A maker of small coated parts needs a six-axis spray coating robot arm for glazed booths. The arm carries an automatic air spray gun and may later carry heavier spray heads or a small gripper. It stands on the booth's table, reaches into work frames, and is hosed down after each shift. Coatings are water-based, and the booth is not an explosive area.

The controller stands in an existing cabinet. It supplies three-phase motor current for six axes, 24 V for brakes and valves, and 5 V with serial data for absolute encoders. Position must survive a power cut. The cell supplies air and paint to the gun.

This is a premium product: reliability and easy cleaning count for more than price, but service must need no special workshop. Processes and suppliers are open.

| Need | Target or limit |
|---|---|
| Volume | 300 a year |
| Reach, base axis to wrist centre | 717 mm |
| Payload | 7 kg, centred up to 60 mm ahead of the tool face and 30 mm off its axis |
| Short peak force at tool face | 140 N |
| Turn about the base | at least 300° |
| Speed | main axes 300°/s, wrist axes 450°/s |
| Repeatability | ±0.1 mm |
| Mass with spray gear | at most 30 kg |
| Frame opening for the last 150 mm of forearm, hoses apart | 110 x 110 mm |
| Protection | IP67 |
| End stops, three main axes | catch the loaded arm at full speed |
| Motor supply | 200 V |
| Gun supply | air 3 bar, paint 2 bar |
| Switched air near the wrist | two double-acting functions |
| Tool face | ISO 9409-1-31.5-4-M5 |
| Table | four M10 on a 160 mm square; two 6 mm dowels, 55 mm ahead of centre, 82 mm to each side |

**Design reasoning**

**1. What the load asks of each joint**

The payload weighs 7 x 9.81 = 69 N. I make the two long links nearly equal, so the arm can also work close to its base. Reach is 50 + 330 + √(335² + 35²) = 717 mm. The tool face lies 80 mm beyond the wrist centre.

At full stretch the payload's centre is 807 mm from J2, which gives 55 N m. The links beyond J2 should add about 47 N m (15 kg centred 0.32 m out, an estimate). J2 must therefore hold about 102 N m. The 140 N peak acts at 747 mm: 105 + 47 = 152 N m.

**2. A fork at each big joint, because the harness needs the axis**

A one-sided arm would be simpler. But the J2 reducer has its motor on its input and only an 18 mm bore in its output, so the harness would have to hang outside in the wash. I carry J2 and J3 on both sides: reducer on the left, thin 40 x 52 x 7 ball bearing on the right. The harness crosses through the right-hand bearing, in tubes of 23 mm bore at J2 and 29 mm at J3. J1 and J4 have hollow reducers for the same purpose.

**3. Wrist motors that fit a 110 mm opening**

J5 and J6 need motors near the wrist. A cased servo with brake is 100 mm or longer. Laid across the forearm with its 6 mm shoulder and 8.5 mm pulley it takes 114.5 mm before any cover, so it fails. I have a 100 W motor built from kits, 68 mm long. The forearm is then 95 mm over its covers. Rolled about 45°, covers with plain edges would measure about 114 mm and miss the opening. Over the last 150 mm their long edges are therefore rounded to 54.6 mm about the forearm's axis, which makes 2 x 54.6 = 109.2 mm at most at any roll and leaves about 3 mm of wall. Only 0.4 mm is then free on each side, so the cast edges are dressed to a gauge.

A J6 motor behind the tool flange would add about 68 mm of nose and bring live wires across J5. Instead, a belt and a pair of mitre gears take the J6 drive through the tilt axis, and the wrist holds no wiring. The gears sit ahead of the 30:1 reducer, where the 16 N m peak is only 16/30/0.7 = 0.76 N m. The price is that tilting turns the flange by a thirtieth of the tilt, which the controller corrects.

**4. Torque and speed, axis by axis**

Strain wave reducers with crossed roller bearings give little backlash in a short length. Rated torque is motor torque x ratio x 0.7, or the reducer's limit if lower.

| Axis | Motor, ratio | Needed to hold payload | Rated / peak, N m | Speed |
|---|---|---|---|---|
| J1 | 400 W, 81.6 | no gravity load | 72 / 127 | 450°/s |
| J2 | 600 W, 80 | about 102 | 107 / 178 | 380°/s |
| J3 | 400 W, 77.1 | about 45 | 61 / 96 | 520°/s |
| J4 | 100 W, 75 | 10 | 16.8 / 34 | 550°/s |
| J5 | 100 W, 76.5 | 10 | 17.1 / 23 | 545°/s |
| J6 | 100 W, 42 | 2 | 9.4 / 16 | 1000°/s |

The J3 reducer's input turns at 520/6 x 81 = 7020 rpm, so that unit runs in oil; the others have grease. The highest belt pull, at J1, is 127/51/0.7/0.0229 = 155 N at peak. A belt 15 mm wide bears about 290 N.

The forearm meets its root on four M4 screws. The 140 N peak acts 282 mm ahead of that joint. The screws stand 54 mm apart one way and 64 mm the other. At the worst roll of the forearm one screw takes 140 x 282 x √(1/108² + 1/128²) = 478 N. Class 12.9 allows about 7 kN of preload, and even 3 kN, which is kinder to the cast aluminium, is six times that load.

**5. Stopping the base without losing its turn**

Pin and tongue alone allow 342° at J1. Fixed buffers with 26° of travel on each side would leave 290°, short of the target. So the tongue belongs to a steel stop that slides in a groove of the base between two polyurethane buffers. The working range stays 340°. With its load at the tool face, the stretched arm carries about ½ x 7 kg m² x 7.85² = 216 J at full speed, which the buffers should absorb in about 26°. A load centred 60 mm further out adds about 20 J, and a drive that still pushes up to 127 x 0.45 = 57 J. Buffers, pin and pin seat have to be worked out for the total, as 216 J alone puts up to 16 kN on the pin; then a test must cover it.

J2 and J3 have room only for short buffers in the ends of their pin grooves. At J2 the peak drive puts 178/0.041 = 4.3 kN on the pin. That is about 20 MPa on the buffer, which a test must confirm; it can't take a full-speed crash. After one at J2 or J3 (about 130 and 63 J with the load at the tool face, and about 15 J more at each with it centred 60 mm further out) the links meet 1° to 3° past the stop and the buffers are renewed, so the controller must brake first. Before release both axes must get longer buffers, and their working ranges must end earlier by the travel these need, which costs some folding close to the base. That travel and the load on pins and seats have to be worked out, then tested with the loaded arm at full speed. The model still has the short buffers and the unshortened working ranges at J2 and J3.

**6. Keeping wash water out and hose air from building up**

Every cover closes on 2 mm nitrile sheet. Metal pads or limiter rings stop the squeeze at 1.5 mm, so tightening can't crush it. Turning joints have lip seals, and fixed metal joints are bedded in sealant. A relief valve in the elbow opens at 0.3 bar, so a leaking air hose can't pump up the links.

A manifold in the forearm holds two double valves with four outlets, plugged until a tool needs them. Paint stays outside, in a 6 x 4 mm tube tied to the gun's 4 x 2.5 mm air tube. It can be changed without opening the arm, and a leak can't flood the drives.

**7. Harness and supply**

Free lengths of 480, 485, 450 and 305 mm coil round J1 to J4 and are tied on both sides. A cell at the base keeps the encoders' count and is changed from outside. Every motor has a brake.

**8. Making 300 a year**

- **Links, wrist and shaped covers:** A356 sand castings, milled. The upper arm would need a billet of about 106 x 165 x 427 mm, 20 kg, and a cutter can't reach its hollows well. Die-casting tools for cored links don't pay at this volume. Outer walls mostly have 1° of draft or more, and most machined faces carry 2 mm of stock.
- **Flat plates and brackets:** laser-cut aluminium or steel. The J4 motor plate is aluminium, to lead heat into the elbow.
- **Shafts, carriers and spacers:** turned C45. **Trunnions, tool flange and connector cap:** turned stainless 303.
- **Cable tubes:** turned acetal, which is kind to moving wires.
- **Gun holder:** stalk, bracket and block machined from 6061.
- **Gaskets and buffers:** cut from sheet and plate.
- **Bought:** six motors, six reducers, five belts, pulleys, bearings, seals, mitre gears, valves, connectors and gun.

**9. Order of assembly and service**

1. Lay the J1 buffers and stop in the base. Add the shoulder with its reducer, then pulley, belt and motor.
2. Fit the J2 drive to the upper arm and set it against the left cheek. Fill its reducer and fit the cap over its plug. Close with the right cheek, then press in its bearing.
3. Build the elbow with the J4 drive and J3 reducer and set it in the fork. Add the J3 input and motor.
4. Fit the forearm root, then thread and tie the arm and wrist harnesses. Add the forearm, the wrist, built aside, and the J5 and J6 motors and belts.
5. Plug in the harnesses, close the covers, fit the tool flange, fill the other reducers, test for leaks at the relief valve's port, and set the zero marks.
6. Fit the stalk, gun and tubes.

For a new J1 belt, the power connector's insert unlatches and passes through the loop. A new J4 belt passes over the plug pairs under the elbow cover.

**10. Check against the brief**

| Target | Verdict |
|---|---|
| 300 a year | not shown; the processes suit six arms a week, but hours and suppliers' capacity have to be worked out |
| Reach 717 mm | met, 717 mm |
| Payload 7 kg | not shown; J2 needs about 102 of 107 N m, too close for an estimate. The links' mass and centre have to be taken from the model, then load and motor heat tested in the closed arm |
| 140 N peak | drives met by estimate: J2 152 of 178 N m, and J1, pushed sideways, 140 x 0.797 = 112 of 127 N m; structure to be tested |
| Base turn 300° | met, 340° |
| Speeds | met, slowest 380 and 545°/s |
| ±0.1 mm | to be tested |
| Mass 30 kg | met, 25.7 kg |
| 110 mm opening | met, 95 mm over the covers with the forearm square to it, and about 109 mm at the worst roll |
| IP67 | to be tested, and hosing down too, which immersion doesn't cover |
| End stops | J1 to be worked out with its drive pushing, then tested; J2 and J3 missed |
| 200 V supply | met, all six motors are wound for it |
| Air 3 bar, paint 2 bar | to be tested |
| Two air functions | met, four outlets |
| Tool face, table | met: four M5 on 31.5 mm; four 11 mm holes on a 160 mm square, two 6 mm dowel holes 55 mm ahead and 82 mm to each side |
| Premium cost level | not costed |
| Reliability | not shown; life of reducers, bearings, belts and harness to be worked out |
| Easy cleaning, simple service | to be tried with dried coating and hand tools |

One limit I accept, and four points that stay open:

- Lifting the outstretched, loaded arm at 2 g would take about 205 N m at J2, so acceleration is limited there.
- Only the controller keeps the forearm off the base and, when it is rolled, off the upper arm. The buyer must say whether it has safety-rated limits for this; if not, the stops must shorten J2 and J3.
- With J4, J5 and J6 all at their ends, the gun tubes bend to about 13 mm radius and twist about 350°. Spray programs must avoid that until a longer loop or narrower ranges are worked out.
- The wrist motor is made to order and needs its supplier's drawing.
- Thick places in the shoulder and three covers may be porous; the first castings are to be cut open there.

design.py (build123d, millimetres) builds the pieces and their assembly, and ends with product, the parts list, where each made piece names the folder of its shop programs. Its other words: bodies: what moves as one, the first standing still; joins: how the copies of a body hold; joints: a tree, each at 0 in the pose drawn; stops: copies that meet at the end of a range; couples: gears, screws, belts and cables; cables: drawn only; order: each copy with the way it comes from, and how far; show: about six seconds of the product at work; stands: false if it is held, hung or bolted down; mounted: what a wall, door or bench holds; yearly: how many are made in a year; spec: the ratings, loads, sizes and flows of such a product; drives: what moves each axis; tools: tool points with their payload; harnesses: wires and cables with their ends, holds and runs, cut to length; tolerances: datums, sizes and fits that matter, by piece. Part 1 of 5:

FILE: design.py
"""Six-axis washproof arm, 717 mm reach and 7 kg payload, with an automatic spray gun."""

import math
from contextlib import contextmanager
from typing import NamedTuple

from build123d import *


# Each link is drawn in its own frame: x forward, y to the robot's left, z up.
# An outline is a list of circles (u, v, radius), anticlockwise, joined by tangents.
# A polygon is a list of corners (u, v, corner radius), anticlockwise.

# ---- Axes
J2_X, J2_Z, UPPER_ARM, ELBOW_OFFSET, FOREARM_LENGTH, WRIST_LENGTH = 50, 330, 330, 35, 335, 80
POSE = {"J1": 0, "J2": 0, "J3": 19, "J4": -47, "J5": 15, "J6": 47}
# J3 is counted from the square to the upper arm. Bare, it would go on to -205; the tube clamp meets the trunk there.
# The controller keeps the forearm off the base, and a rolled forearm off the trunk beyond 63.
RANGE = {"J1": (-170, 170), "J2": (-100, 145), "J3": (-190, 70), "J4": (-190, 190), "J5": (-125, 125), "J6": (-360, 360)}
OVERRUN = {"J1": 1, "J2": 1, "J3": 0.5}  # from each end of the range to the stop
STOP_R, STOP_ZERO = {"J1": 51, "J2": 41, "J3": 37}, {"J1": 180, "J2": -68, "J3": -90}  # the circle of each stop pin, and its angle at zero
STOP_PIN = {"J1": (10, 30), "J2": (16, 36), "J3": (12, 30)}  # diameter, length
# At J2 and J3 the drives' peak torque puts 20 and 16 MPa on a buffer, and 76 and 95 MPa on the mouth of the pin's seat.
# These two stops hold a stalled drive or a falling arm. The controller brakes ahead of them; after a crash the buffers are renewed.
STOP_GROOVE, STOP_PLAY, BUFFER_SEAT = 13.5, 0.5, 1  # depth of the pin's groove, the pin's play in it, what a buffer's seat is deeper than the groove and wider than the pin
BUFFER_ARC, BUFFER_THICK, BUFFER_TIGHT = 28, 15, 0.2  # degrees from the pin to the middle of the buffer's round end
MARK = (3, 1.2)  # width and depth of the notches that line up across each joint at its zero

# ---- Shop sizes
STOCK = 2  # on cast faces that are machined
DRAFT = math.tan(math.radians(1.2))
LEAD_IN = 0.5
EDGE_BREAK = 0.3  # round the outer machined faces of the large castings; milled but not drawn
PLAY, TIGHT = 0.04, 0.02  # off a pilot; overlap of a pressed bearing ring or dowel
K5 = 0.01  # on the journal of a small bearing
PIN_SLOT = (0.02, 0.4)  # what a slot is wider and longer than the pin that it clocks
GASKET, GASKET_GAP = 2, 1.5  # nitrile sheet of 40 Shore A, free and squeezed; the thinnest sheet, 1.8, keeps 10 % between the screws
RIM = 4.5  # width of a sealing face
PAD, LAND = {3: 5, 4: 6.4}, 1.8  # by screw: the pad on which a cover seats, and the gasket's width round it
LIMITER = {3: 6, 4: 8}  # by screw: the ring that does the same under a flat plate
LID_WALL, LID_SEAT, THIN_LID_SEAT = 3.5, 4.3, 2.6  # a cover's wall, and the height of its screw seats over the sealing face
LID_STOCK = GASKET_GAP + 1.2  # under a cover's sealing face, as cast
WASHER = 0.7  # thickness of a captive washer
PITCH = {2.5: 0.45, 3: 0.5, 4: 0.7, 5: 0.8, 6: 1, 8: 1.25, 12: 1, 20: 1}  # fine from M12
CLEAR = {2.5: 2.9, 3: 3.4, 4: 4.5, 5: 5.5, 6: 6.6, 10: 11}
CAP_HEAD = {3: (5.5, 2.5), 4: (7, 3), 5: (8.5, 4)}  # ISO 4762: head, key
BUTTON_HEAD = {2.5: (4.7, 1.5), 3: (5.7, 2), 4: (7.6, 2.5), 5: (9.5, 3), 6: (10.5, 4)}  # ISO 7380: head, key


class ShaftEnd(NamedTuple):
    """A shaft end with a flat, and the pulley that an end screw holds on it."""
    d: float
    flat: float
    hub: float
    screw: float
    washer: float
    pulley: float
    belt: float


class Motor(NamedTuple):
    name: str
    sold_as: str
    square: float
    corner: float
    pilot: float
    pcd: float
    screw: float
    tapped: bool
    stator: float
    brake: float
    encoder: float
    shoulder: float
    end: ShaftEnd
    grams: tuple  # stator, brake, encoder, rotor
    kit: tuple = ()  # diameters of a bare brake and a bare encoder


class Reducer(NamedTuple):
    """A strain wave unit: its flange seats on z = 0, its body lies below, its output face above."""
    name: str
    size: str
    ratio: int
    flange: tuple  # diameter, thickness
    body: tuple  # diameter, depth
    collar: tuple  # diameter, height
    output: tuple  # diameter, height, bore
    screws: tuple  # bolt circle, count, thread
    output_screws: tuple
    rear: tuple  # wall, its hole, width of the wave generator
    grams: tuple  # housing, output, wave generator
    hollow: tuple = ()  # bore, shaft, the pulley's bolt circle


class Shaft(NamedTuple):
    """A pulley shaft: the pulley seats on z = 0, and journal, collar and driving end follow downward."""
    end: ShaftEnd
    journal: tuple  # diameter, length
    collar: tuple
    drive: tuple  # diameter, length, flat
    inner_journal: float = 0  # length, below the collar
    draw_screw: float = 0  # length of the screw that clamps pulley, shaft and wave generator together


class Stage(NamedTuple):
    """A belt stage by its teeth."""
    driven: int
    driver: int
    belt: int
    end: ShaftEnd


# ---- Drives
LARGE_END, SMALL_END = ShaftEnd(11, 4.5, 8.5, 4, 15, 12, 9), ShaftEnd(8, 3.2, 6, 3, 10, 8.5, 6)
WIDE_END = LARGE_END._replace(pulley=18, belt=15)
ARM_MOTOR = Motor("Arm motor", "AC servo motor 200 V 400 W, 1.27 N m, 7000 rpm, 60 square, with 24 V brake and absolute encoder",
                  60, 8, 50, 70, 4, False, 58, 24, 14, 7, LARGE_END, (760, 340, 60, 240))
SHOULDER_MOTOR = Motor("Shoulder motor", "AC servo motor 200 V 600 W, 1.91 N m, 6000 rpm, 70 square, with 24 V brake and absolute encoder",
                       70, 18, 60, 75, 5, False, 60, 22, 14, 7, LARGE_END, (1050, 400, 65, 330))
# A cased servo with brake, 100 long or more, can't lie across the forearm. The motor maker builds this one from kits, 68 long: flange 6,
# a full 100 W stack of 25 between end windings of 4.5, rear shield 4, slim brake 14, encoder 10. The J5 encoder lies between the runs of the J6 belt.
WRIST_MOTOR = Motor("Wrist motor", "built-in AC servo motor 200 V 100 W, 0.32 N m, 7000 rpm, 40 square, housed to order: frameless kit 38 x 34, "
                    "slim 24 V brake 39 x 14 of 0.32 N m, multi-turn absolute kit encoder 20 x 10",
                    40, 5, 30, 46, 3, True, 44, 14, 10, 6, SMALL_END, (270, 100, 15, 70), (39, 20))
MOTOR_FLANGE, MOTOR_PILOT = 6, 2.5
# The reducers are catalogue gear sets, which their maker houses to the robot's flanges and plates black against rust.
J1_GEAR = Reducer("J1 reducer", "high-torque hollow unit 25", 50, (114, 9), (90, 24), (90, 18), (76, 21, 42.6), (102, 12, 4), (60, 8, 5), (6, 27.2, 12), (1035, 265, 550), (29, 42, 35.5))
J2_GEAR = Reducer("J2 reducer", "high-torque unit 25 with motor flange", 80, (100, 7), (85, 22), (84, 17), (70, 20, 18), (92.5, 16, 3), (46, 12, 5), (8, 20, 7), (880, 305, 205))
J3_GEAR = Reducer("J3 reducer", "oil-tight high-torque unit 20", 80, (84, 5), (70, 28), (69, 7.5), (58, 9, 30), (77, 12, 3), (44, 10, 4), (7, 0, 12.5), (550, 155, 265))
J4_GEAR = Reducer("J4 reducer", "hollow unit 17", 50, (72, 6), (60, 18), (58, 15), (52, 18, 24.6), (66, 12, 3), (43, 8, 3), (2, 24.6, 9), (260, 115, 175), (19, 32, 25.5))
# The J5 pilot ends clear of the J6 input's bearing, which stands through the floor of its seat.
J5_GEAR = Reducer("J5 reducer", "flat unit 17", 50, (70, 11), (54, 2.2), (54, 13), (44, 15, 23), (62, 12, 3), (38, 12, 3), (4.7, 11, 5), (265, 60, 62))
ANVIL_WAY = 7  # through the J6 output to the back of the wave generator; the tool flange closes it
J6_GEAR = Reducer("J6 reducer", "unit 17 with input shaft", 30, (63, 15), (48, 3), (49, 18), (42, 23, ANVIL_WAY), (56, 12, 3), (13.5, 6, 3), (1.5, 16.5, 9), (240, 95, 115))
INPUT_BEARING = {J3_GEAR: (12, 21, 5), J5_GEAR: (8, 14, 4)}  # in the rear wall, under the wave generator's stub
SIDE_INLET, REAR_INLET = {J1_GEAR: 6, J3_GEAR: 4, J4_GEAR: 6}, {J5_GEAR: 10, J6_GEAR: 16}  # for lubricant: depth under the flange; radius
OIL_RING, OIL_GROOVE = (67.5, 1.5), (67.7, 8.5, 10.5)  # bore, cord; the groove in the J3 pilot: its floor, and from and to under the flange
GREASE_WAY, PLUG_SEAT = 3, (7.4, 2)
# 3GT belts bear about 100, 160 and 290 N at 6, 9 and 15 wide; the peak pulls are 57 N (J4 to J6), 89 N (J3) and 155 N (J1).
BELT_PITCH, BELT_BACK, BELT_LAND, GROOVE_DEPTH = 3, 0.8, 0.38, 1.3
BELT_TOOTH = [(-1.0, 0), (-0.5, 1.1), (0.5, 1.1), (1.0, 0)]
J1_STAGE, J3_STAGE = Stage(48, 30, 73, WIDE_END), Stage(40, 42, 141, LARGE_END)
J4_STAGE, J5_STAGE, J6_STAGE = Stage(36, 24, 52, SMALL_END), Stage(30, 20, 92, SMALL_END), Stage(35, 25, 144, SMALL_END)
PULLEY_PILOT, PULLEY_PLAY = 3, 0.02  # length and play of the collar that centres a pulley on a hollow input shaft
TENSION = 1.5  # a motor slides so far each way in its slots
J3_SHAFT = Shaft(LARGE_END, (15, 17), (17.5, 4.5), (LARGE_END.d, 8, LARGE_END.flat), draw_screw=45)
J5_SHAFT = Shaft(SMALL_END, (10, 7), (12.5, 3), (SMALL_END.d, 6.5, SMALL_END.flat), draw_screw=30)
J6_SHAFT = Shaft(SMALL_END, (10, 7), (12.5, 6), (6, 8.5, 2.5), 5)
BEVEL_SHIM, BEVEL_BOSS = (6, 12, 0.5), (23, 20.5)  # bore, outside, thickness; diameter, its end from the wrist centre
BEVEL_MODULE, BEVEL_TEETH, BEVEL_FACE, BEVEL_HUB, BEVEL_BACK, BEVEL_SCREW_AT = 0.8, 20, 3.4, 12.5, 14.5, 11.8
ARM_BEARING, WRIST_BEARING, J3_BEARING, SMALL_BEARING = (40, 52, 7), (30, 42, 7), (15, 24, 5), (10, 19, 5)  # bore, outside, width
J1_SEAL, J2_SEAL, ARM_SEAL, WRIST_SEAL = (115, 130, 7), (45, 52, 4), (40, 52, 4), (30, 42, 4)
J1_SLEEVE, J2_SLEEVE = (J1_GEAR.flange[0], J1_SEAL[0], J1_GEAR.flange[1]), (42, J2_SEAL[0], 5.5)  # the seals' tracks
J6_SPACERS = (10.1, 12.5), (16.5, 18.9)  # bore and outside, between the inner and between the outer rings of the J6 input
J6_END_ROOM = 0.3  # under the outer rings of the J6 input, whose stack strays by 0.25 at worst
BEVEL_END_ROOM = 0.5  # the bevel shaft's bearing floats in the wrist, and the one in the trunnion locates it
SUPPORT_DEPTH = 11.5  # bore for a support bearing and its seal
J3_TRUNNION = (32, 53, 2.5, 47, 3)  # bore, flange, its thickness, bolt circle, thread
J2_RETAINER, RETAINER_GAP = (26, 44, 2.5, 33, 3), 0.2  # likewise; the spigot ends so far inside the bearing, so the screws clamp the ring
J5_TRUNNION = (25, 43, 1, 37, 2.5)
J3_CARRIER, J5_CARRIER = (9, 52, 2), (7, 44, 1)  # length in the bores, flange, its thickness
BEARING_LIP = 1  # holds an outer ring in
J1_TUBE = (27, 82, 48, 3, 39)  # diameter, length, flange, its thickness, bolt circle
J4_TUBE = (17.5, 64, 34, 2, 26)
J2_TUBE, J3_TUBE, PLASTIC_TIGHT = (J2_RETAINER[0], 22, 43, 2), (J3_TRUNNION[0], 31, 40, 2), 0.08  # these two are pressed in
TUBE_WALL = 1.5

# ---- Base
FOOT, FOOT_HEIGHT, FOOT_BOLTS = 190, 18, 160
FOOT_DOWELS = [(55, -82), (55, 82)]
COLUMN_R, BASE_TOP, BASE_WALL = 74, 187, 5
BOX_X, BOX_HALF, BOX_TOP = -93, 54, 140
BOX_CORNER = 20  # inside radius; the corners hold the blind holes of the connector box's screws
DECK_TOP, DECK_UNDER, DECK_BORE = 169, 159, 46
J1_PULLEY_Z, J1_LEDGE_Z, MOTOR_PLATE = 152, 131, 4
# The J1 stop slides between two buffers. Each takes the loaded arm's 215 J at full speed in 23 mm, or 26 degrees, with 16 kN at the most.
J1_GROOVE_R, J1_GROOVE, J1_GROOVE_ARC = 50.5, 20, 82  # radius, width and depth, degrees to each side
J1_STOP_ARC, J1_STOP_PLAY, J1_STOP_TONGUE, J1_BUFFER = 20, 0.3, (6, 4.8), 16  # degrees to each side; play; thickness, height; width
J1_PLATE_SCREWS = [(x, y) for x in (-74, -56) for y in (-38, 38)]
BOTTOM_SEAT, BOTTOM_PLATE = 8, 4
BOTTOM_OUTLINE = [(0, 0, 84), (-82, 50, 10), (-82, -50, 10)]
BOTTOM_SCREWS = [(x, side * y) for x, y in ((72, 30), (25, 74), (-35, 70), (-86, 50)) for side in (1, -1)]
TRAY_Z, TRAY, TRAY_X, TRAY_TONGUE = 63, 3, 5.8, 29
TRAY_SCREWS, BASE_EARTH = [(20, -60), (20, 60)], (-7, 62)
BASE_MOUNTS, BASE_MOUNT_Z = [(-28, 57), (-28, -57)], 44
BOARD, BOARD_AT, BOARD_POST = (40, 60, 1.6), (34, 0), 7
BOARD_HOLES = [(x, y) for x in (-15, 15) for y in (-25, 25)]
CELL, CELL_THREAD, CELL_HOLDER_BACK = (14.5, 25.2), 20, 11  # IEC 14250; with the cap off, the cell stands 6 proud
HOOD_Z, HOOD, HOOD_DEPTH, HOOD_ROOF, HOOD_SCREW_SEAT = 79, (102, 114), 34, 6, 22.3
POWER_SOCKET_AT, SIGNAL_SOCKET_AT, AIR_INLET_AT, CELL_AT = (-15, 0), (24, 0), (24, -32), (24, 33)

# ---- Shoulder
SHOULDER_UNDER, CHEEK_IN, CHEEK_OUT, CHEEK_BOTTOM, CHEEK_R = 188, 71, 103, 207, 54
CHEEK = [(J2_X, J2_Z, CHEEK_R), (-39, 251, 11), (-38, 223, 11), (-31, 218, 11), (35, 218, 11)]
CHEEK_CREASE, CHEEK_TAPER, CHEEK_EDGE = 272, 8, 7
HUB = [(39, 209, 4), (68, 266, 3), (10, 268, 20), (-47, 252, 6), (-46, 221, 6), (-34, 209, 6)]
HUB_ROOF = [(-80, 180, 2), (76, 180, 2), (76, 190, 2), (28, 267, 3), (-52, 252, 4), (-80, 212, 2)]
HUB_ROOM = [(-66, 200, 3), (61, 200, 3), (25, 259, 4), (-41, 247, 4), (-66, 218, 4)]
HUB_BOSS = (20, 9, 268)  # place, diameter, top
HUB_WINDOW, HUB_WALL_Y = (-22, 18, 220, 248), -58
CHEEK_SCREWS, CHEEK_DOWELS = [(-33, 221), (-33, 243), (30, 219), (26, 254)], [(-38, 232), (37, 235)]
J2_WEB_Y, CAP, CAP_PCD, CAP_TURN = 97, (75, 3), 64, -9
EYE_Y, EYE_RING, EYE_WIRE, EYE_HEIGHT = 87, 23, 4, 21
RIGHT_EYE_Y = -81
CHEEK_FLOOR, CHEEK_SEAT, CHEEK_LID = -78, -91, 13
CHEEK_HUB = [(J2_X, J2_Z, CHEEK_R - 1), (-12, 316, 8), (J2_X, J2_Z, CHEEK_R - 1), (76, 281, 7)]  # the boss behind bearing and stop groove
CHEEK_BOSS, CHEEK_MOUNT, CHEEK_EARTH, CHEEK_PAD_Y = -88.5, (6, 270), (48, 270), -84

# ---- Upper arm
BARREL_R, BARREL_END, ARM_WALL = 53, 70, 5
TRUNK = [(-78, 0, 130), (28, 44, 16), (0, 50.6, 10), (-28, 44, 16), (78, 0, 130), (-28, -44, 16), (0, -50.6, 10), (28, -44, 16)]
TRUNK_SIDE = [(-53, -10, 2), (53, -10, 2), (53, 160, 20), (41, 218, 2), (-41, 218, 2), (-53, 160, 20)]
CROTCH_Z, SCOOP = 219, (110, 87.4, 22)  # the folded forearm lies in the scoop
LEFT_PRONG = [(0, UPPER_ARM - 3, 39), (-31, 160, 12), (-17, 147, 12), (17, 147, 12), (31, 160, 12)]
RIGHT_PRONG = [(0, UPPER_ARM, 35), (-15, 167, 20), (15, 167, 20)]
FORK_LEFT, FORK_RIGHT, LEFT_SEAT, RIGHT_SEAT = 62, -60, 83, -76
J3_BOSS = J3_GEAR.flange[0] + 3
LEFT_FLOOR, RIGHT_FLOOR, J3_PLATE_Y = 68, -67, 73
J3_PLATE_SCREWS = [(x, CROTCH_Z - 1) for x in (-27, -9, 9, 27)]  # the floor of the fork backs their blind holes
LEFT_LID, RIGHT_LID = (10, 17), (9, 14)  # height at the edge and at the crown
HATCH_Z, HATCH, HATCH_Y = 99, (84, 70, 12), -48
BADGE_AT, BADGE, BADGE_Y, BADGE_PITCH = (-3, 75), (58, 16, 3), 58.7, 22
TRUNK_MOUNT, TRUNK_MOUNT_Y, FORK_MOUNT, FORK_MOUNT_Y = (10, 80), -25, (0, 232), -70
ARM_EARTH, ARM_EARTH_Y = (18, 232), -73.5

# ---- Elbow
ELBOW_R, ELBOW_HALF, ELBOW_FRONT, ELBOW_TOP, ELBOW_SLOPE = 47, 45, 63, 91, 42
ELBOW_SIDE = [(65, 20, 3), (65, 93, 3), (31, 93, 3), (-68, -6, 3), (-30, -33, 3), (30, 0, 3)]
ELBOW_ROOM = [(52, 22, 4), (52, 80, 4), (29, 80, 4), (25, 92, 2), (-63, 4, 1), (-57, -7, 4), (-28, -28, 3), (30, 6, 3)]
ELBOW_LID = (-50, 87)  # along the sloping seat
ELBOW_ROOF = [(-56, -5, 2), (92, -5, 2), (92, 9, 2), (-5, 37, 8), (-56, 6, 2)]
ELBOW_LID_SCREWS = [(u, v) for u in (-43, 16, 79) for v in (-40, 40)]
J3_SEAT_Y, J4_PULLEY_X, J4_PLATE = 53, 39, 5
J4_PLATE_SCREWS, J4_POSTS = [(-28, 58), (28, 58), (-28, 13), (28, 37)], [(-18, 47), (18, 47)]
J4_LEDGES = [(-44, -21, 4, 66), (22, 44, 27, 66)]  # the plate lies on both, which take the motor's heat; the left one ends over the J3 reducer
J4_SCREW_SINK, J4_PULLEY_ROOM = 2, 37
OIL_PLUG_X, OIL_INLET_ANGLE, SPARE_HOLE = 41, 30, (38, 72)
RELIEF_VALVE_AT, ELBOW_EARTH, PLUG_POST, ELBOW_BOSS_X = (22, 59), (-13, 73), (0, 72), 40
J4_MARK_Z = 10  # above the axis
BAR, BAR_SCREWS, BAR_SPACER = (34, 152, 30, 6), [(43, -8), (43, 8)], 4  # from, to, width, thickness
CLAMP_X, CLAMP, CLAMP_BOLTS, CLAMP_WASHER = 138, (24, 30, 25), 20, 9

# ---- Forearm, from the wrist centre
ROOT_REAR, SEAM_X, ROOT, ROOT_WEB = -270, -202, (86, 82), -248
FOREARM_R, FOREARM_HALF, FOREARM_SEAT = 31, 40, 37
FORK_IN, FOREARM_FLOOR, FOREARM_REAR_WALL, FOREARM_CEILING = 27, 31, -195, 31
FORK_END, FORK_SLOPE, FORK_LIP, FORK_BLEND = -48, 0.6, 34, 9  # the gap's end wall, its lean, the height of its upper edge, and the blend there
FORK_GAP = [(0, 27.3), (17, 27.9), (22, 32), (27, 33.2), (40, 33.6)]  # height, half width: the nose swings through it
FOREARM_LID, GAUGE_FLAT = (5, 9), [(-14, -15, 1.8), (-8, -15, 1.8)]
LONG_EDGE = (54.6, -152, 3.1)  # of the covers: radius about the forearm's axis, where it starts to run out, and the wall; it passes a 110 mm opening at every roll
FOREARM_SCREWS = [(y, z) for y in (-32, 32) for z in (-27, 27)]
FOREARM_DOWELS, ROOT_MOUTH = [(32, 19.5), (-32, -19.5)], (67, 72.5)
ROOT_POST, POST_LENGTH, FOREARM_EARTH = (0, -28.5), 40, (-145, -24)
PORT_ROWS = [[(x - 13.5 * k, y) for k in range(count)] for x, y, count in ((-135, 4, 4), (-142, 13, 3))]
VALVE_SCREWS, PORTS = PORT_ROWS[0][::3], PORT_ROWS[0][1:3] + PORT_ROWS[1]  # four outlets, then the exhaust
VALVE_RING = (6, 1)  # bore, cord
SOCKET_CAP_AT, SOCKET_CAP = (-98, -10), (29, 3)
CAP_THREAD, CAP_STEM, CAP_RELIEF, CAP_RING = 8, 11, (6.2, 2), (9, 1.5)
VALVE, VALVE_SEAT, VALVE_UNDER = (-188, -123, -1.5, 18.5), 30, 14.5  # the manifold's base: rear, front, right, left
SOLENOID_VALVE, VALVE_PITCH = (65, 25, 7.4), 7.5  # length, height, width; the two lie on their sides, right of the base
MOTOR_DROP = 2.3  # degrees: the wrist motors lie on a line that falls to the rear, under the valves

# ---- Wrist
WRIST_R, WRIST_LEFT, WRIST_RIGHT, WRIST_END_R = 35.5, 12, -26, 31
NOSE_R, NOSE_BACK, NOSE_FRONT = 31, 33, 43
WRIST_PLUGS = [((0, 1), WRIST_R - 2), ((38.5, 0), NOSE_R - 1.5)]  # place, level of the seat
# ISO 9409-1-31.5-4-M5
FLANGE_D, FLANGE_PCD, FLANGE_RECESS, FLANGE_RECESS_DEPTH, FLANGE_PIN = 40, 31.5, 20, 9, 5
FLANGE_SPIGOT, FLANGE_PIN_DEPTH = (24, 2), 7

# ---- Spray gun: x runs from the knob to the nozzle, and the holder lies below
GUN_AT, GUN_TILT = (65, 43), 53
STALK_D, STALK_FOOT = 20, 5
GUN_HALF, GUN_BODY = 17, (73, 90, 20)  # from, to, half height
BLOCK, BRACKET = (44, 88, 16), (10, 88, 8)  # from, to, thickness
GUN_SCREWS, BLOCK_SCREW, STALK_SCREWS = [(83.5, -8), (83.5, 8)], (68, 0), [(20.5, -4.5), (20.5, 4.5)]
STALK_DOWELS, STALK_DOWEL_ZONE = [(14, -4.5), (14, 4.5)], 0.015  # places, and how true each pair of holes is reamed in its one set-up
GUN_PORT_X, GUN_PORT_Y, BLOCK_PLUGS = 76.5, 8, (58, 74)
PORT_RING = (3.5, 1)  # bore, cord
AIR_TUBE, FLUID_TUBE, FITTING_LENGTH = 4, 6, 18


# ======== Sketching


class Side(NamedTuple):
    """A side of a piece. Points on it are the other two coordinates in their order; the level is the third."""
    name: str
    plane: Plane
    sense: int
    out: int

    def at(self, level):
        return self.plane.offset(self.sense * level)

    def point(self, level, at=(0, 0)):
        return self.at(level).from_local_coords((*at, 0))

    @property
    def normal(self):
        return self.plane.z_dir * self.sense * self.out

    def place(self, level, at=(0, 0), turn=0):
        return Location(Plane(self.point(level, at), self.plane.x_dir, self.normal)) * Rot(0, 0, turn)


TOP, BOTTOM = Side("top", Plane.XY, 1, 1), Side("underside", Plane.XY, 1, -1)
LEFT, RIGHT = Side("left side", Plane.XZ, -1, 1), Side("right side", Plane.XZ, -1, -1)
FRONT, REAR = Side("front", Plane.YZ, 1, 1), Side("rear", Plane.YZ, 1, -1)
SLOPE = Side("sloping seat", Plane((0, 0, 0), (1, 0, 1), (-1, 0, 1)), 1, 1)


def polar(r, degrees, at=(0, 0)):
    return at[0] + r * math.cos(math.radians(degrees)), at[1] + r * math.sin(math.radians(degrees))


def ring(pcd, count, at=(0, 0), start=None):
    """A bolt circle; it straddles the first axis unless a start angle is given."""
    return [polar(pcd / 2, (180 / count if start is None else start) + 360 * k / count, at) for k in range(count)]


def grid(wide, high, at=(0, 0)):
    return [(at[0] + u * wide / 2, at[1] + v * high / 2) for u, v in ((-1, -1), (1, -1), (1, 1), (-1, 1))]


def disc(d, at=(0, 0)):
    return [(*at, d / 2)]


def slot(d, a, b):
    return [(*a, d / 2), (*b, d / 2)]


def slotted(d, at, degrees):
    """A hole drawn out for tensioning a belt."""
    return slot(d, polar(-TENSION, degrees, at), polar(TENSION, degrees, at))


def pin_slot(d, at, datum=(0, 0)):
    """The seat of a pin that only clocks a piece: it points at the pilot or dowel that locates it."""
    toward, (wider, longer) = math.degrees(math.atan2(datum[1] - at[1], datum[0] - at[0])), PIN_SLOT
    return slot(d + wider, *(polar(sense * (longer - wider) / 2, toward, at) for sense in (-1, 1)))


def arc_slot(d, r, start, end, at=(0, 0)):
    """A groove round a centre, anticlockwise from one angle to the other."""
    first, last = ((*polar(r + 0.05, angle, at), d / 2) for angle in (start, end))
    return [first, (*at, r + d / 2), last, (*at, d / 2 - r)]


def sector(inner, outer, half, corner):
    """Part of a ring round the origin, so many degrees to each side of u, with rounded corners."""
    corners = [(*polar(r, side * (half - math.degrees(math.asin(corner / r)))), corner)
               for r, side in ((outer - corner + 0.01, -1), (outer - corner + 0.01, 1), (inner + corner + 0.01, 1), (inner + corner + 0.01, -1))]
    return [corners[0], (0, 0, outer), *corners[1:3], (0, 0, -inner), corners[3]]


def rounded(polygon):
    """The outline of a polygon."""
    outline = []
    for before, (u, v, r), after in zip(polygon[-1:] + polygon[:-1], polygon, polygon[1:] + polygon[:1]):
        a, b = Vector(v - before[1], before[0] - u).normalized(), Vector(after[1] - v, u - after[0]).normalized()
        r = math.copysign(r, a.cross(b).Z)
        centre = Vector(u, v) - (a + b) * (r / (1 + a.dot(b)))
        outline.append((centre.X, centre.Y, r))
    return outline


def oblong(u0, u1, v0, v1, r=2):
    return rounded([(u0, v0, r), (u1, v0, r), (u1, v1, r), (u0, v1, r)])


def centred(wide, high, r=2, at=(0, 0)):
    return rounded([(*corner, r) for corner in grid(wide, high, at)])


def sketch(outline, grow=0):
    """The face inside an outline, grown all round."""
    if len(outline) == 1:
        u, v, r = outline[0]
        return Face(Wire.make_circle(r + grow, Plane((u, v, 0))))
    normals = [math.degrees(math.atan2(b[1] - a[1], b[0] - a[0]) - math.acos((a[2] - b[2]) / math.dist(a[:2], b[:2])))
               for a, b in zip(outline, outline[1:] + outline[:1])]
    arcs = []
    for k, (u, v, r) in enumerate(outline):
        start, centre, radius = normals[k - 1], (u, v), r + grow
        turn = (normals[k] - start) % 360 - 360 * (r < 0)
        if r > 1 > radius:
            centre, radius = polar((radius - 1) / math.cos(math.radians(turn / 2)), start + turn / 2, centre), 1
        arcs.append([polar(radius, start + turn * f, centre) for f in (0, 0.5, 1)])
    return Face(Wire([e for a, b in zip(arcs, arcs[1:] + arcs[:1]) for e in (Edge.make_three_point_arc(*a), Edge.make_line(a[2], b[0]))]))


def on_rim(outline, inset, points):
    """The places nearest to these points that lie so far inside an outline."""
    line = sketch(outline, -inset).outer_wire()
    return [(round(p.X, 1), round(p.Y, 1)) for p in (line.closest_points(Vector(*at))[0] for at in points)]


def prism(side, outline, a, b, grow=0, mode=Mode.ADD):
    extrude(side.at(a) * sketch(outline, grow), amount=b - a, dir=side.plane.z_dir * side.sense, mode=mode)


def pins(side, d, points, a, b, mode=Mode.SUBTRACT):
    extrude(Sketch([side.at(a) * sketch(disc(d, at)) for at in points]), amount=b - a, dir=side.plane.z_dir * side.sense, mode=mode)


def tapered(side, outline, *sections, mode=Mode.ADD):
    """A drafted body through sections (level, grow)."""
    loft([side.at(level) * sketch(outline, grow) for level, grow in sections], ruled=True, mode=mode)


def parted(side, outline, half, mode=Mode.INTERSECT):
    """A body with draft both ways from a parting at level 0."""
    tapered(side, outline, (-half, -half * DRAFT), (0, 0), (half, -half * DRAFT), mode=mode)


def section(profile):
    return Face(Wire.make_polygon([(r, 0, z) for r, z in dict.fromkeys(profile)]))


def turned(profile, place=Location(), mode=Mode.ADD):
    """A profile (radius, z) revolved about the z axis of a place."""
    revolve(place * section(profile), Axis.Z.located(place), mode=mode)


def hexagon(across, a, b, mode=Mode.ADD):
    extrude(Face(Wire.make_polygon([(*p, a) for p in ring(across / math.cos(math.pi / 6), 6)])), amount=b - a, dir=(0, 0, 1), mode=mode)


def flatted(d, flat, a, b, mode=Mode.ADD):
    """A round with one flat, toward +x."""
    half = math.sqrt(d * d / 4 - flat * flat)
    ends = (flat, half, a), (flat, -half, a)
    extrude(Face(Wire([Edge.make_three_point_arc(ends[0], (-d / 2, 0, a), ends[1]), Edge.make_line(*ends[::-1])])), amount=b - a, dir=(0, 0, 1), mode=mode)


# ======== Machined features


class Facing(NamedTuple):
    """The outermost face of a side."""
    name: str
    side: Side
    level: float

    def solids(self):
        return [Solid.extrude(self.side.at(self.level) * Face.make_rect(900, 900), self.side.normal * 40)]


class Pocket(NamedTuple):
    name: str
    side: Side
    outlines: list
    top: float
    floor: float
    islands: tuple = ()  # circles that stay

    def faces(self):
        faces = [sketch(outline) for outline in self.outlines]
        if self.islands:
            face = faces[0].cut(*[sketch([circle]) for circle in self.islands]).face()
            sharp = [v for v in face.outer_wire().vertices() if any(abs(math.dist((v.X, v.Y), c[:2]) - c[2]) < 0.001 for c in self.islands) and faces[0].outer_wire().distance_to(v) < 0.001]
            faces = [face.fillet_2d(3.2, sharp) if sharp else face]
        return faces

    def solids(self):
        return [Solid.extrude(self.side.at(self.floor) * face, self.side.normal * (abs(self.top - self.floor) + 0.5)) for face in self.faces()]


class Relief(NamedTuple):
    """A rim that is milled down all round, but for its round pads."""
    name: str
    side: Side
    outline: list
    pads: list
    d: float
    top: float
    floor: float

    def solids(self):
        face = sketch(self.outline, STOCK).cut(*[sketch(disc(self.d, at)) for at in self.pads]).face()
        return [Solid.extrude(self.side.at(self.floor) * face, self.side.normal * (abs(self.top - self.floor) + 0.5))]


class Bore(NamedTuple):
    """A round recess; a fit is bored to H7 and has a lead-in."""
    name: str
    side: Side
    at: tuple
    d: float
    top: float
    floor: float
    fit: bool = False
    boss: float = 0  # diameter of what stays in its middle
    boss_fit: bool = False

    def solids(self):
        r, inner, depth, c, b = self.d / 2, self.boss / 2, abs(self.top - self.floor), LEAD_IN * self.fit, LEAD_IN * self.boss_fit
        profile = [(inner, -depth), (r, -depth), (r, -c), (r + c, 0), (r + c, 0.5), (inner - b, 0.5), (inner - b, 0), (inner, -b)]
        return [self.side.place(self.top, self.at) * Solid.revolve(section(profile), 360, Axis.Z)]


class Holes(NamedTuple):
    """kind: drill, tap, ream, or sink for a flat bottom. The depth is that of the full size."""
    name: str
    side: Side
    points: list
    d: float
    top: float
    depth: float
    kind: str = "drill"
    through: bool = False

    @property
    def drill(self):
        if self.kind == "ream":
            return round(self.d - 0.2, 1) if self.d < 13 else round(self.d) - 0.25
        return round(self.d - (PITCH[self.d] if self.kind == "tap" else 0), 2)

    @property
    def drill_depth(self):
        return self.depth + (2 * PITCH[self.d] if self.kind == "tap" else 1 if self.kind == "ream" else 0)

    def solids(self):
        r, core = self.d / 2, self.drill / 2
        point = [(core, -self.depth), (core, -self.drill_depth), (0, -self.drill_depth - core * math.tan(math.radians(20)))]
        end = [(0, -self.depth)] if self.through or self.kind == "sink" else point
        hole = Solid.revolve(section([(0, 0.5), (r, 0.5), (r, -self.depth), *end]), 360, Axis.Z)
        return [self.side.place(self.top, at) * hole for at in self.points]


def tapped(name, side, points, thread, top, depth, through=False):
    return Holes(name, side, points, thread, top, depth, "tap", through)


def clearance(name, side, points, thread, top, depth):
    return Holes(name, side, points, CLEAR[thread], top, depth, through=True)


def dowel_seats(side, points, d, top, depth, through=False):
    """A slot for the first of two dowels, and a reamed hole for the second."""
    return [Pocket("slot of the clocking dowel", side, [pin_slot(d, *points)], top, top - side.out * depth),
            Holes("locating dowel", side, points[1:], d, top, depth, "ream", through)]


def ring_seats(name, side, points, o_ring, top):
    """Recesses that squeeze an O-ring by a quarter."""
    return Holes(name, side, points, o_ring[0] + 2 * o_ring[1] + 0.1, top, 0.75 * o_ring[1], "sink")


def lubricant_port(side, at, seat, way):
    """A sunk M4 plug, and the way from it to a reducer."""
    return [Holes("seat of a plug", side, [at], PLUG_SEAT[0], seat + side.out * (PLUG_SEAT[1] + 2), PLUG_SEAT[1] + 2, "sink"),
            tapped("plug", side, [at], 4, seat, 5.5), Holes("way of the lubricant", side, [at], GREASE_WAY, seat, way)]


def zero_mark(axis, side, level, r, degrees, at=(0, 0), length=3):
    """A notch in the rim of a joint face."""
    inner = r - MARK[1] + MARK[0] / 2
    return Pocket("zero mark of " + axis, side, [slot(MARK[0], polar(inner, degrees, at), polar(inner + 2, degrees, at))], level, level - side.out * length)


def machine(cuts):
    for cut in cuts:
        add(cut.solids(), mode=Mode.SUBTRACT)


def casting(blank, room, cuts):
    with BuildPart() as piece:
        add(blank)
        if room:
            add(room, mode=Mode.SUBTRACT)
        machine(cuts)
    return piece.part


def plate(outline, thickness, holes=(), windows=(), cuts=()):
    """A flat piece with holes (diameter, points), windows, and what is machined afterwards."""
    with BuildPart() as piece:
        prism(TOP, outline, 0, thickness)
        for d, points in holes:
            pins(TOP, d, points, 0, thickness)
        for window in windows:
            prism(TOP, window, 0, thickness, mode=Mode.SUBTRACT)
        machine(cuts)
    return piece.part


def gasket(outline, screws, hole, width=RIM):
    with BuildPart() as piece:
        prism(TOP, outline, 0, GASKET)
        prism(TOP, outline, 0, GASKET, -width, Mode.SUBTRACT)
        pins(TOP, hole + 2 * LAND, screws, 0, GASKET, Mode.ADD)
        prism(TOP, outline, 0, GASKET, mode=Mode.INTERSECT)
        pins(TOP, hole, screws, 0, GASKET)
    return piece.part


def lid_gasket(outline, screws, thread, width=RIM):
    return gasket(outline, screws, PAD[thread] + 0.2, width)


def plate_gasket(outline, screws, thread):
    """It grips its limiter rings."""
    return gasket(outline, screws, LIMITER[thread] - 0.1)


# ======== Sizes that follow from the others


def pitch_radius(teeth):
    return teeth * BELT_PITCH / (2 * math.pi)


def span(stage):
    """The distance between a stage's axes, and the slant of its belt."""
    big, small, distance = pitch_radius(stage.driven), pitch_radius(stage.driver), 100
    for _ in range(20):
        slant = math.asin((big - small) / distance)
        distance = (stage.belt * BELT_PITCH - big * (math.pi + 2 * slant) - small * (math.pi - 2 * slant)) / (2 * math.cos(slant))
    return distance, slant


def flange_ring(gear, at=(0, 0)):
    return ring(*gear.screws[:2], at)


def output_ring(gear, at=(0, 0)):
    return ring(*gear.output_screws[:2], at)


def stop_angles(axis, sense):
    """Where a stop pin stands in its groove as it meets each buffer."""
    return sorted(STOP_ZERO[axis] + sense * end for end in (RANGE[axis][0] - OVERRUN[axis], RANGE[axis][1] + OVERRUN[axis]))


def groove_outline(axis, start, end, at=(0, 0), play=STOP_PLAY):
    return arc_slot(STOP_PIN[axis][0] + play, STOP_R[axis], start, end, at)


def whole_groove(axis, angles, at=(0, 0)):
    return groove_outline(axis, angles[0] - BUFFER_ARC, angles[1] + BUFFER_ARC, at)


def stop_groove(axis, side, level, angles, at=(0, 0)):
    floor, horns = level - side.out * STOP_GROOVE, math.degrees(STOP_PIN[axis][0] / 4 / STOP_R[axis])
    seats = [groove_outline(axis, *sorted((angle + sense * horns, angle + sense * BUFFER_ARC)), at, BUFFER_SEAT) for angle, sense in zip(angles, (-1, 1))]
    return [Pocket(f"groove of the {axis} stop pin", side, [whole_groove(axis, angles, at)], level, floor),
            Pocket("seats of the buffers", side, seats, level, floor - side.out * BUFFER_SEAT)]


CENTRE, J2_AT, J3_AT, J4_AT = (0, 0), (J2_X, J2_Z), (0, UPPER_ARM), (0, ELBOW_OFFSET)
J1_MOTOR_AT, J3_MOTOR_AT, J4_MOTOR_AT = (-span(J1_STAGE)[0], 0), (0, UPPER_ARM - span(J3_STAGE)[0]), (0, ELBOW_OFFSET - span(J4_STAGE)[0])
J5_MOTOR_AT, J6_MOTOR_AT = (polar(-span(stage)[0], MOTOR_DROP) for stage in (J5_STAGE, J6_STAGE))
# The fourth screw of the J6 motor would stand in the way of a forearm screw.
MOTOR_SCREWS = {at: [polar(WRIST_MOTOR.pcd / 2, 90 * k - 45, at) for k in range(count)] for at, count in ((J5_MOTOR_AT, 4), (J6_MOTOR_AT, 3))}
J1_OUTPUT_Z, J2_OUTPUT_Y = SHOULDER_UNDER - J1_GEAR.output[1], BARREL_END + J2_GEAR.output[1]
J4_OUTPUT_X, J6_OUTPUT_X = ELBOW_FRONT + J4_GEAR.output[1] - FOREARM_LENGTH, NOSE_FRONT + J6_GEAR.output[1]
J4_MOTOR_X = J4_PULLEY_X - SMALL_END.pulley - WRIST_MOTOR.shoulder
J4_LEDGE_X = J4_MOTOR_X + J4_PLATE
ELBOW_LEFT, ELBOW_RIGHT = FORK_LEFT - 1, FORK_RIGHT + 1
RETAINER_Y, TRAY_TOP, BAR_Z = -CHEEK_IN - SUPPORT_DEPTH, TRAY_Z + TRAY, ELBOW_TOP + BAR_SPACER
SPIGOT_END, SPIGOT_STEP = RETAINER_Y + RETAINER_GAP, RETAINER_Y + ARM_BEARING[2]
J1_PIN_AT, J2_PIN_AT, J3_PIN_AT = (polar(STOP_R[axis], STOP_ZERO[axis], at) for axis, at in zip(STOP_R, (CENTRE, CENTRE, J3_AT)))
J1_PIN_TIP, J2_PIN_TIP, J3_PIN_TIP = SHOULDER_UNDER - J1_GEAR.collar[1], STOP_PLAY - CHEEK_IN - STOP_GROOVE, ELBOW_RIGHT + STOP_GROOVE - STOP_PLAY
J1_PIN_FOOT, J2_PIN_FOOT, J3_PIN_FOOT = J1_PIN_TIP + STOP_PIN["J1"][1], J2_PIN_TIP + STOP_PIN["J2"][1], J3_PIN_TIP - STOP_PIN["J3"][1]
J1_STOP_Z, J2_STOPS, J3_STOPS = DECK_TOP - J1_GROOVE, stop_angles("J2", -1), stop_angles("J3", 1)
J3_PULLEY_Y, WRIST_PULLEY_Y = J3_PLATE_Y + ARM_MOTOR.shoulder, FORK_IN + WRIST_MOTOR.shoulder
J5_OUTPUT_SCREWS = [(x, z) for x, z in output_ring(J5_GEAR) if x > 0 or abs(z) < 8]  # the belt runs over the other four threads
J6_BEARINGS_X = BEVEL_BACK, NOSE_FRONT - J6_GEAR.body[1] - SMALL_BEARING[2]
# Plugs for lubricant: side, place, level of the seat
J1_PLUG = RIGHT, (0, SHOULDER_UNDER + SIDE_INLET[J1_GEAR]), PLUG_SEAT[1] - COLUMN_R
J2_PLUG = LEFT, J2_AT, J2_WEB_Y  # under the cheek cap
J3_PLUG = FRONT, (J3_SEAT_Y - SIDE_INLET[J3_GEAR], polar(J3_GEAR.body[0] / 2, OIL_INLET_ANGLE)[1]), OIL_PLUG_X
J3_DRAIN = REAR, (J3_PLUG[1][0], -J3_PLUG[1][1]), -OIL_PLUG_X  # vent, level or drain, as J3 is turned
J4_PLUG = RIGHT, (ELBOW_FRONT - SIDE_INLET[J4_GEAR], ELBOW_OFFSET), PLUG_SEAT[1] - ELBOW_HALF
J5_PLUG, J6_PLUG = ((TOP, at, seat) for at, seat in WRIST_PLUGS)
HOOD_OUTLINE = centred(*HOOD, 10)
HOOD_SCREWS = on_rim(HOOD_OUTLINE, 4.5, grid(*HOOD) + [(-HOOD[0] / 2, 0), (HOOD[0] / 2, 0)])
POWER_SOCKET_SCREWS, SIGNAL_SOCKET_SCREWS = grid(32, 83, POWER_SOCKET_AT), grid(19.8, 19.8, SIGNAL_SOCKET_AT)  # size 10 B housing, M23 flange
CAP_SCREWS, RETAINER_SCREWS = ring(CAP_PCD, 4, start=0), ring(J2_RETAINER[3], 4)
CHEEK_LID_SCREWS = on_rim(CHEEK, 4.5, [(104, 330), (62, 383), (0, 350), (-45, 265), (-20, 207), (45, 212), (80, 277)])
LEFT_LID_SCREWS = on_rim(LEFT_PRONG, 4.5, [(0, 370), (0, 130)] + [(x, z) for x in (-42, 42) for z in (163, 243, 325)])
RIGHT_LID_SCREWS = on_rim(RIGHT_PRONG, 4, [(0, 370), (0, 140)] + [(x, z) for x in (-35, 35) for z in (168, 216, 300)])
HATCH_OUTLINE = centred(*HATCH[:2], 7, (0, HATCH_Z))
HATCH_SCREWS = grid(HATCH[0] - 9, HATCH[1] - 14, (0, HATCH_Z))
BADGE_SCREWS = ring(BADGE_PITCH, 2, start=0)
ELBOW_LID_OUTLINE = oblong(*ELBOW_LID, 0.5 - ELBOW_HALF, ELBOW_HALF - 0.5, 8)
CLAMP_SCREWS = ring(CLAMP_BOLTS, 2, (CLAMP_X, 0))
FOREARM_SIDE = [(0, 0, FOREARM_R), (SEAM_X + 5, FOREARM_HALF - 4, 4), (SEAM_X + 5, 4 - FOREARM_HALF, 4)]
FOREARM_LID_SCREWS = on_rim(FOREARM_SIDE, 3.8, [(FOREARM_R, 0)] + [(x, side * z) for x, z in ((14, 28), (-24, 32), (-56, 34), (-106, 36), (-196, 40)) for side in (1, -1)])
PORT_PAD_Z, SOCKET_CAP_Z = 36, 33.8
FLANGE_THICK, FLANGE_PIN_AT = WRIST_LENGTH - J6_OUTPUT_X, (FLANGE_PCD / 2, 0)
BLOCK_TOP = -GUN_BODY[2]
BLOCK_UNDER = BLOCK_TOP - BLOCK[2]
BLOCK_MID, BRACKET_UNDER = BLOCK_TOP - BLOCK[2] / 2, BLOCK_UNDER - BRACKET[2]
GUN_PORTS = ring(2 * GUN_PORT_Y, 2, (GUN_PORT_X, 0))
GUN_ON_FLANGE = Pos(GUN_AT[0], 0, GUN_AT[1]) * Rot(0, GUN_TILT, 0)
STALK_ON_FLANGE = Rot(0, 90, 0)
MITRE = Side("mitred end", Plane(STALK_ON_FLANGE.inverse() * GUN_ON_FLANGE), 1, 1)


# ======== Base

J1_GROOVE_OUTLINE, J1_TROUGH_Z = arc_slot(J1_GROOVE, J1_GROOVE_R, -J1_GROOVE_ARC, J1_GROOVE_ARC), J1_STOP_Z - BASE_WALL

BASE_CUTS = [
    Facing("mounting face", BOTTOM, 0),
    Pocket("seat of the bottom plate", BOTTOM, [[(u, v, r + 0.5) for u, v, r in BOTTOM_OUTLINE]], 0, BOTTOM_SEAT),
    Pocket("pads of the cable tray", BOTTOM, [centred(26, 21, 9, (x - 2, math.copysign(56, y))) for x, y in TRAY_SCREWS], TRAY_TOP - STOCK, TRAY_TOP),
    Pocket("ledges of the motor plate", BOTTOM, [oblong(-87, -30, -46, 46, 16)], J1_LEDGE_Z - STOCK, J1_LEDGE_Z),
    Bore("underside of the deck", BOTTOM, CENTRE, 72, J1_TROUGH_Z, DECK_UNDER),
    clearance("foot bolts", BOTTOM, grid(FOOT_BOLTS, FOOT_BOLTS), 10, 0, FOOT_HEIGHT + 1),
    Holes("locating holes of the foot", BOTTOM, FOOT_DOWELS, 6, 0, 10, "ream"),
    tapped("bottom plate screws", BOTTOM, BOTTOM_SCREWS, 4, BOTTOM_SEAT, 7.6),
    tapped("tray screws", BOTTOM, TRAY_SCREWS, 4, TRAY_TOP, 7.5),
    Holes("earth pad", BOTTOM, [BASE_EARTH], 14, TRAY_TOP - STOCK, STOCK, "sink"),
    tapped("earth screw", BOTTOM, [BASE_EARTH], 4, TRAY_TOP, 9.2),
    tapped("tie mounts", BOTTOM, BASE_MOUNTS, 3, BASE_MOUNT_Z, 5),
    tapped("motor plate screws", BOTTOM, J1_PLATE_SCREWS, 4, J1_LEDGE_Z, 7.2),
    Facing("top of the column", TOP, BASE_TOP),
    Bore("seat of the J1 seal", TOP, CENTRE, J1_SEAL[1], BASE_TOP, BASE_TOP - J1_SEAL[2], True),
    Bore("room for the J1 flange", TOP, CENTRE, J1_SEAL[1] - 8, BASE_TOP - J1_SEAL[2], DECK_TOP),
    Bore("pilot of the J1 output", TOP, CENTRE, J1_GEAR.output[0], DECK_TOP, J1_OUTPUT_Z, True),
    Bore("way of the J1 input", TOP, CENTRE, DECK_BORE, J1_OUTPUT_Z, DECK_UNDER - 1),
    clearance("J1 output screws", TOP, output_ring(J1_GEAR), 5, J1_OUTPUT_Z, J1_OUTPUT_Z - DECK_UNDER),
    Pocket("groove of the J1 stop", TOP, [J1_GROOVE_OUTLINE], DECK_TOP, J1_STOP_Z),
    zero_mark("J1", TOP, BASE_TOP, COLUMN_R, 180),
    Pocket("seat of the connector box", REAR, [oblong(-68, 68, FOOT_HEIGHT + 2, BOX_TOP + 16, 11)], BOX_X - 5, BOX_X),
    tapped("connector box screws", REAR, [(y, z + HOOD_Z) for y, z in HOOD_SCREWS], 4, BOX_X, 7.5),
]
BASE_WINDOW = centred(HOOD[0] - 22, HOOD[1] - 18, 12, (0, HOOD_Z))


def base_blank():
    with BuildPart() as base:
        tapered(TOP, disc(2 * COLUMN_R), (1, 3.3), (BASE_TOP + STOCK, 0))
        tapered(TOP, oblong(BOX_X - 1.5, 0, -BOX_HALF, BOX_HALF, 4), (1, 2.5), (BOX_TOP + 2, 0))
        fillet([e for e in base.edges() if abs(e.center().Z - BOX_TOP - 2) < 0.01 and math.hypot(e.center().X, e.center().Y) > COLUMN_R + 5], 2)
        tapered(TOP, oblong(-FOOT / 2 - 3, FOOT / 2, -FOOT / 2, FOOT / 2, 14), (-STOCK, 0), (FOOT_HEIGHT, -0.6))
        fillet([e for e in base.edges().filter_by_position(Axis.Z, FOOT_HEIGHT - 0.01, FOOT_HEIGHT + 0.01) if math.hypot(e.center().X, e.center().Y) < COLUMN_R + 5], 4)
    return base.part


def base_room():
    with BuildPart() as room:
        tapered(TOP, disc(2 * (COLUMN_R - BASE_WALL)), (-STOCK - 1, 3.3), (DECK_UNDER - STOCK, 0.5))
        fillet(room.edges().group_by(Axis.Z)[-1], 5)
        prism(TOP, oblong(BOX_X + BASE_WALL, 0, BASE_WALL - BOX_HALF, BOX_HALF - BASE_WALL, BOX_CORNER), -STOCK - 1, BOX_TOP - 4)
        for side in (1, -1):
            prism(TOP, centred(46, 22, 4, (-72, side * 43)), J1_LEDGE_Z - STOCK, BOX_TOP + 2, mode=Mode.SUBTRACT)
        for x, y in TRAY_SCREWS + [BASE_EARTH]:
            prism(TOP, slot(13, (x, y), (x, 1.3 * y)), TRAY_TOP - STOCK, TRAY_TOP + 13, mode=Mode.SUBTRACT)
        for x, y in BASE_MOUNTS:
            prism(TOP, slot(11, (x, y), (x, 1.3 * y)), BASE_MOUNT_Z, BASE_MOUNT_Z + 8, mode=Mode.SUBTRACT)
        prism(TOP, sector(34.5, COLUMN_R - 1, J1_GROOVE_ARC + 22, 8), J1_TROUGH_Z, DECK_UNDER, mode=Mode.SUBTRACT)
        prism(TOP, J1_GROOVE_OUTLINE, J1_STOP_Z + STOCK, DECK_TOP + 5, -STOCK)
        prism(TOP, disc(DECK_BORE), DECK_UNDER - 5, DECK_TOP + 5, -STOCK)
        prism(TOP, disc(J1_SEAL[1] - 8), DECK_TOP + STOCK, BASE_TOP + STOCK + 1, -STOCK)
        prism(REAR, BASE_WINDOW, BOX_X - 6, BOX_X + 10)
    return room.part


def make_base():
    return casting(base_blank(), base_room(), BASE_CUTS)


def make_bottom_plate():
    return plate(BOTTOM_OUTLINE, BOTTOM_PLATE, [(CLEAR[4], BOTTOM_SCREWS)])


def make_bottom_gasket():
    return plate_gasket(BOTTOM_OUTLINE, BOTTOM_SCREWS, 4)


J1_STOP_OUTLINE = sector(*(J1_GROOVE_R + side * (J1_GROOVE - J1_STOP_PLAY) / 2 for side in (-1, 1)), J1_STOP_ARC, 1.5)
J1_STOP_BODY = J1_PIN_TIP - J1_STOP_PLAY - J1_STOP_Z
J1_STOP_HEIGHT = J1_STOP_BODY + J1_STOP_TONGUE[1]
J1_STOP_FLANKS = [oblong(32, 68, *sorted((side * J1_STOP_TONGUE[0] / 2, side * 26)), 4.5) for side in (1, -1)]
J1_STOP_CUTS = [
    Pocket("flanks of the tongue", TOP, J1_STOP_FLANKS, J1_STOP_HEIGHT, J1_STOP_BODY),
    Pocket("room for the reducer's collar", TOP, [oblong(34, J1_GEAR.collar[0] / 2 + 0.7, -10, 10, 4.5)], J1_STOP_HEIGHT, J1_STOP_BODY),
]


def make_j1_stop():
    """The shoulder's pin meets its tongue and drives it along the deck's groove into a buffer; the reducer's collar keeps it down."""
    return plate(J1_STOP_OUTLINE, J1_STOP_HEIGHT, cuts=J1_STOP_CUTS)


def make_j1_buffer():
    """It lies along the groove's outer wall, with room to bulge; its head is tight in the groove's end."""
    arc = J1_GROOVE_ARC - J1_STOP_ARC
    with BuildPart() as buffer:
        prism(TOP, arc_slot(J1_BUFFER, J1_GROOVE_R + (J1_GROOVE - J1_BUFFER) / 2, -10, arc), 0, J1_GROOVE, PLASTIC_TIGHT / 2)
        prism(TOP, disc(J1_GROOVE + BUFFER_TIGHT, polar(J1_GROOVE_R, arc)), 0, J1_GROOVE)
        split(bisect_by=LEFT.at(-BUFFER_TIGHT), keep=Keep.BOTTOM)
    return buffer.part


def motor_threads(at):
    return [tapped("motor screws", TOP, ring(ARM_MOTOR.pcd, 4, at), ARM_MOTOR.screw, MOTOR_PLATE, MOTOR_PLATE, True)]


J1_MOTOR_PLATE_CUTS, J3_MOTOR_PLATE_CUTS = motor_threads(J1_MOTOR_AT), motor_threads(J3_MOTOR_AT)
J4_MOTOR_SCREWS = ring(WRIST_MOTOR.pcd, 4, J4_MOTOR_AT)
J4_MOTOR_PLATE_CUTS = [Bore("room for the pulley's screws", TOP, J4_AT, J4_PULLEY_ROOM, J4_PLATE, J4_PLATE - J4_SCREW_SINK),
                       Holes("heads of the motor screws", TOP, J4_MOTOR_SCREWS, 6.2, J4_PLATE, J4_SCREW_SINK, "sink"),
                       clearance("motor screws", TOP, J4_MOTOR_SCREWS, 3, J4_PLATE, J4_PLATE), tapped("tie posts", TOP, J4_POSTS, 3, J4_PLATE, J4_PLATE, True)]


def make_j1_motor_plate():
    slots = [slotted(CLEAR[4], at, 0) for at in J1_PLATE_SCREWS]
    return plate(rounded([(-85, -45, 16), (-19, -45, 5), (-19, 45, 5), (-85, 45, 16)]), MOTOR_PLATE, [(ARM_MOTOR.pilot + 0.3, [J1_MOTOR_AT])], slots, J1_MOTOR_PLATE_CUTS)


BOARD_POSTS = [(x + BOARD_AT[0], y + BOARD_AT[1]) for x, y in BOARD_HOLES]
TRAY_OUTLINE = rounded([(12, -65, 5), (27, -65, 7), (56, -34, 5), (56, 34, 5), (27, 65, 7), (12, 65, 5)])
TONGUE_WIDTH = 12
CABLE_TRAY_CUTS = [Holes("board posts", TOP, BOARD_POSTS, 4.2, TRAY, TRAY, through=True)]


def make_cable_tray():
    """Carries the board; the harness is tied to its upright tongue."""
    with BuildPart() as tray:
        prism(LEFT, oblong(TRAY_X, 40, 0, 60, 2 * TRAY), -TONGUE_WIDTH / 2, TONGUE_WIDTH / 2)
        prism(LEFT, oblong(TRAY_X + TRAY, 60, TRAY, 80, TRAY), -TONGUE_WIDTH, TONGUE_WIDTH, mode=Mode.SUBTRACT)
        split(bisect_by=Plane.XY.offset(TRAY_TONGUE), keep=Keep.BOTTOM)
        add(plate(TRAY_OUTLINE, TRAY, [(CLEAR[4], TRAY_SCREWS)], cuts=CABLE_TRAY_CUTS))
    return tray.part


# ======== Covers: the sealing face lies on z = 0


def lid_cuts(outline, screws, thread, seat, height):
    """The sealing face, the pads that stop the gasket's squeeze, and screws sunk in notches that open to the edge."""
    edge, notches = sketch(outline).outer_wire(), []
    for at in screws:
        out = Vector(*at) + (edge.closest_points(Vector(*at))[0] - Vector(*at)).normalized() * 9
        notches.append(slot(CAP_HEAD[thread][0] + 1.5, at, (out.X, out.Y)))
    return [Pocket("screw notches", TOP, notches, height, seat), clearance("screws", TOP, screws, thread, seat, seat + GASKET_GAP),
            Facing("pads", BOTTOM, -GASKET_GAP), Relief("sealing face", BOTTOM, outline, screws, PAD[thread], -GASKET_GAP, 0)]


def lid_bosses(screws, thread, height):
    for at in screws:
        tapered(TOP, disc(CAP_HEAD[thread][0] + 7, at), (-LID_STOCK - 2, 0), (height, 0.06 * height + 0.3), mode=Mode.SUBTRACT)


def vault(side, half, edge, crown, a, b):
    """Trims a cover to a barrel roof."""
    r = (half**2 + (crown - edge) ** 2) / (2 * (crown - edge))
    prism(side, [(0, crown - r, r)], a, b, mode=Mode.INTERSECT)


def vaulted_room(outline, side, half, heights, screws, thread, wall):
    with BuildPart() as room:
        tapered(TOP, outline, (-LID_STOCK - 1, 0.8 - RIM), (heights[1], -0.6 - RIM))
        vault(side, half, heights[0] - wall, heights[1] - wall, -400, 400)
        fillet(max(room.faces().filter_by(GeomType.CYLINDER), key=lambda f: f.area).edges(), 2 if heights[0] > 6 else 0.8)
        lid_bosses(screws, thread, heights[1])
    return room.part


def vaulted_lid(outline, side, half, heights, edge):
    with BuildPart() as lid:
        tapered(TOP, outline, (-LID_STOCK, 0.1), (heights[1] + 1, -0.8))
        vault(side, half, *heights, -400, 400)
        fillet(max(lid.faces().filter_by(GeomType.CYLINDER), key=lambda f: f.area).edges(), edge)
    return lid.part


CONNECTOR_BOX_CUTS = lid_cuts(HOOD_OUTLINE, HOOD_SCREWS, 4, HOOD_SCREW_SEAT, HOOD_DEPTH + STOCK) + [
    Facing("socket face", TOP, HOOD_DEPTH),
    Pocket("window of the power socket", TOP, [centred(35, 66, 4.5, POWER_SOCKET_AT)], HOOD_DEPTH, HOOD_DEPTH - HOOD_ROOF - 1),
    Bore("window of the signal socket", TOP, SIGNAL_SOCKET_AT, 20, HOOD_DEPTH, HOOD_DEPTH - HOOD_ROOF - 4),
    tapped("power socket screws", TOP, POWER_SOCKET_SCREWS, 4, HOOD_DEPTH, 7.2),
    tapped("signal socket screws", TOP, SIGNAL_SOCKET_SCREWS, 3, HOOD_DEPTH, 6),
    tapped("air inlet", TOP, [AIR_INLET_AT], 12, HOOD_DEPTH, HOOD_ROOF, True),
    tapped("cell holder", TOP, [CELL_AT], CELL_THREAD, HOOD_DEPTH, HOOD_ROOF, True),
]
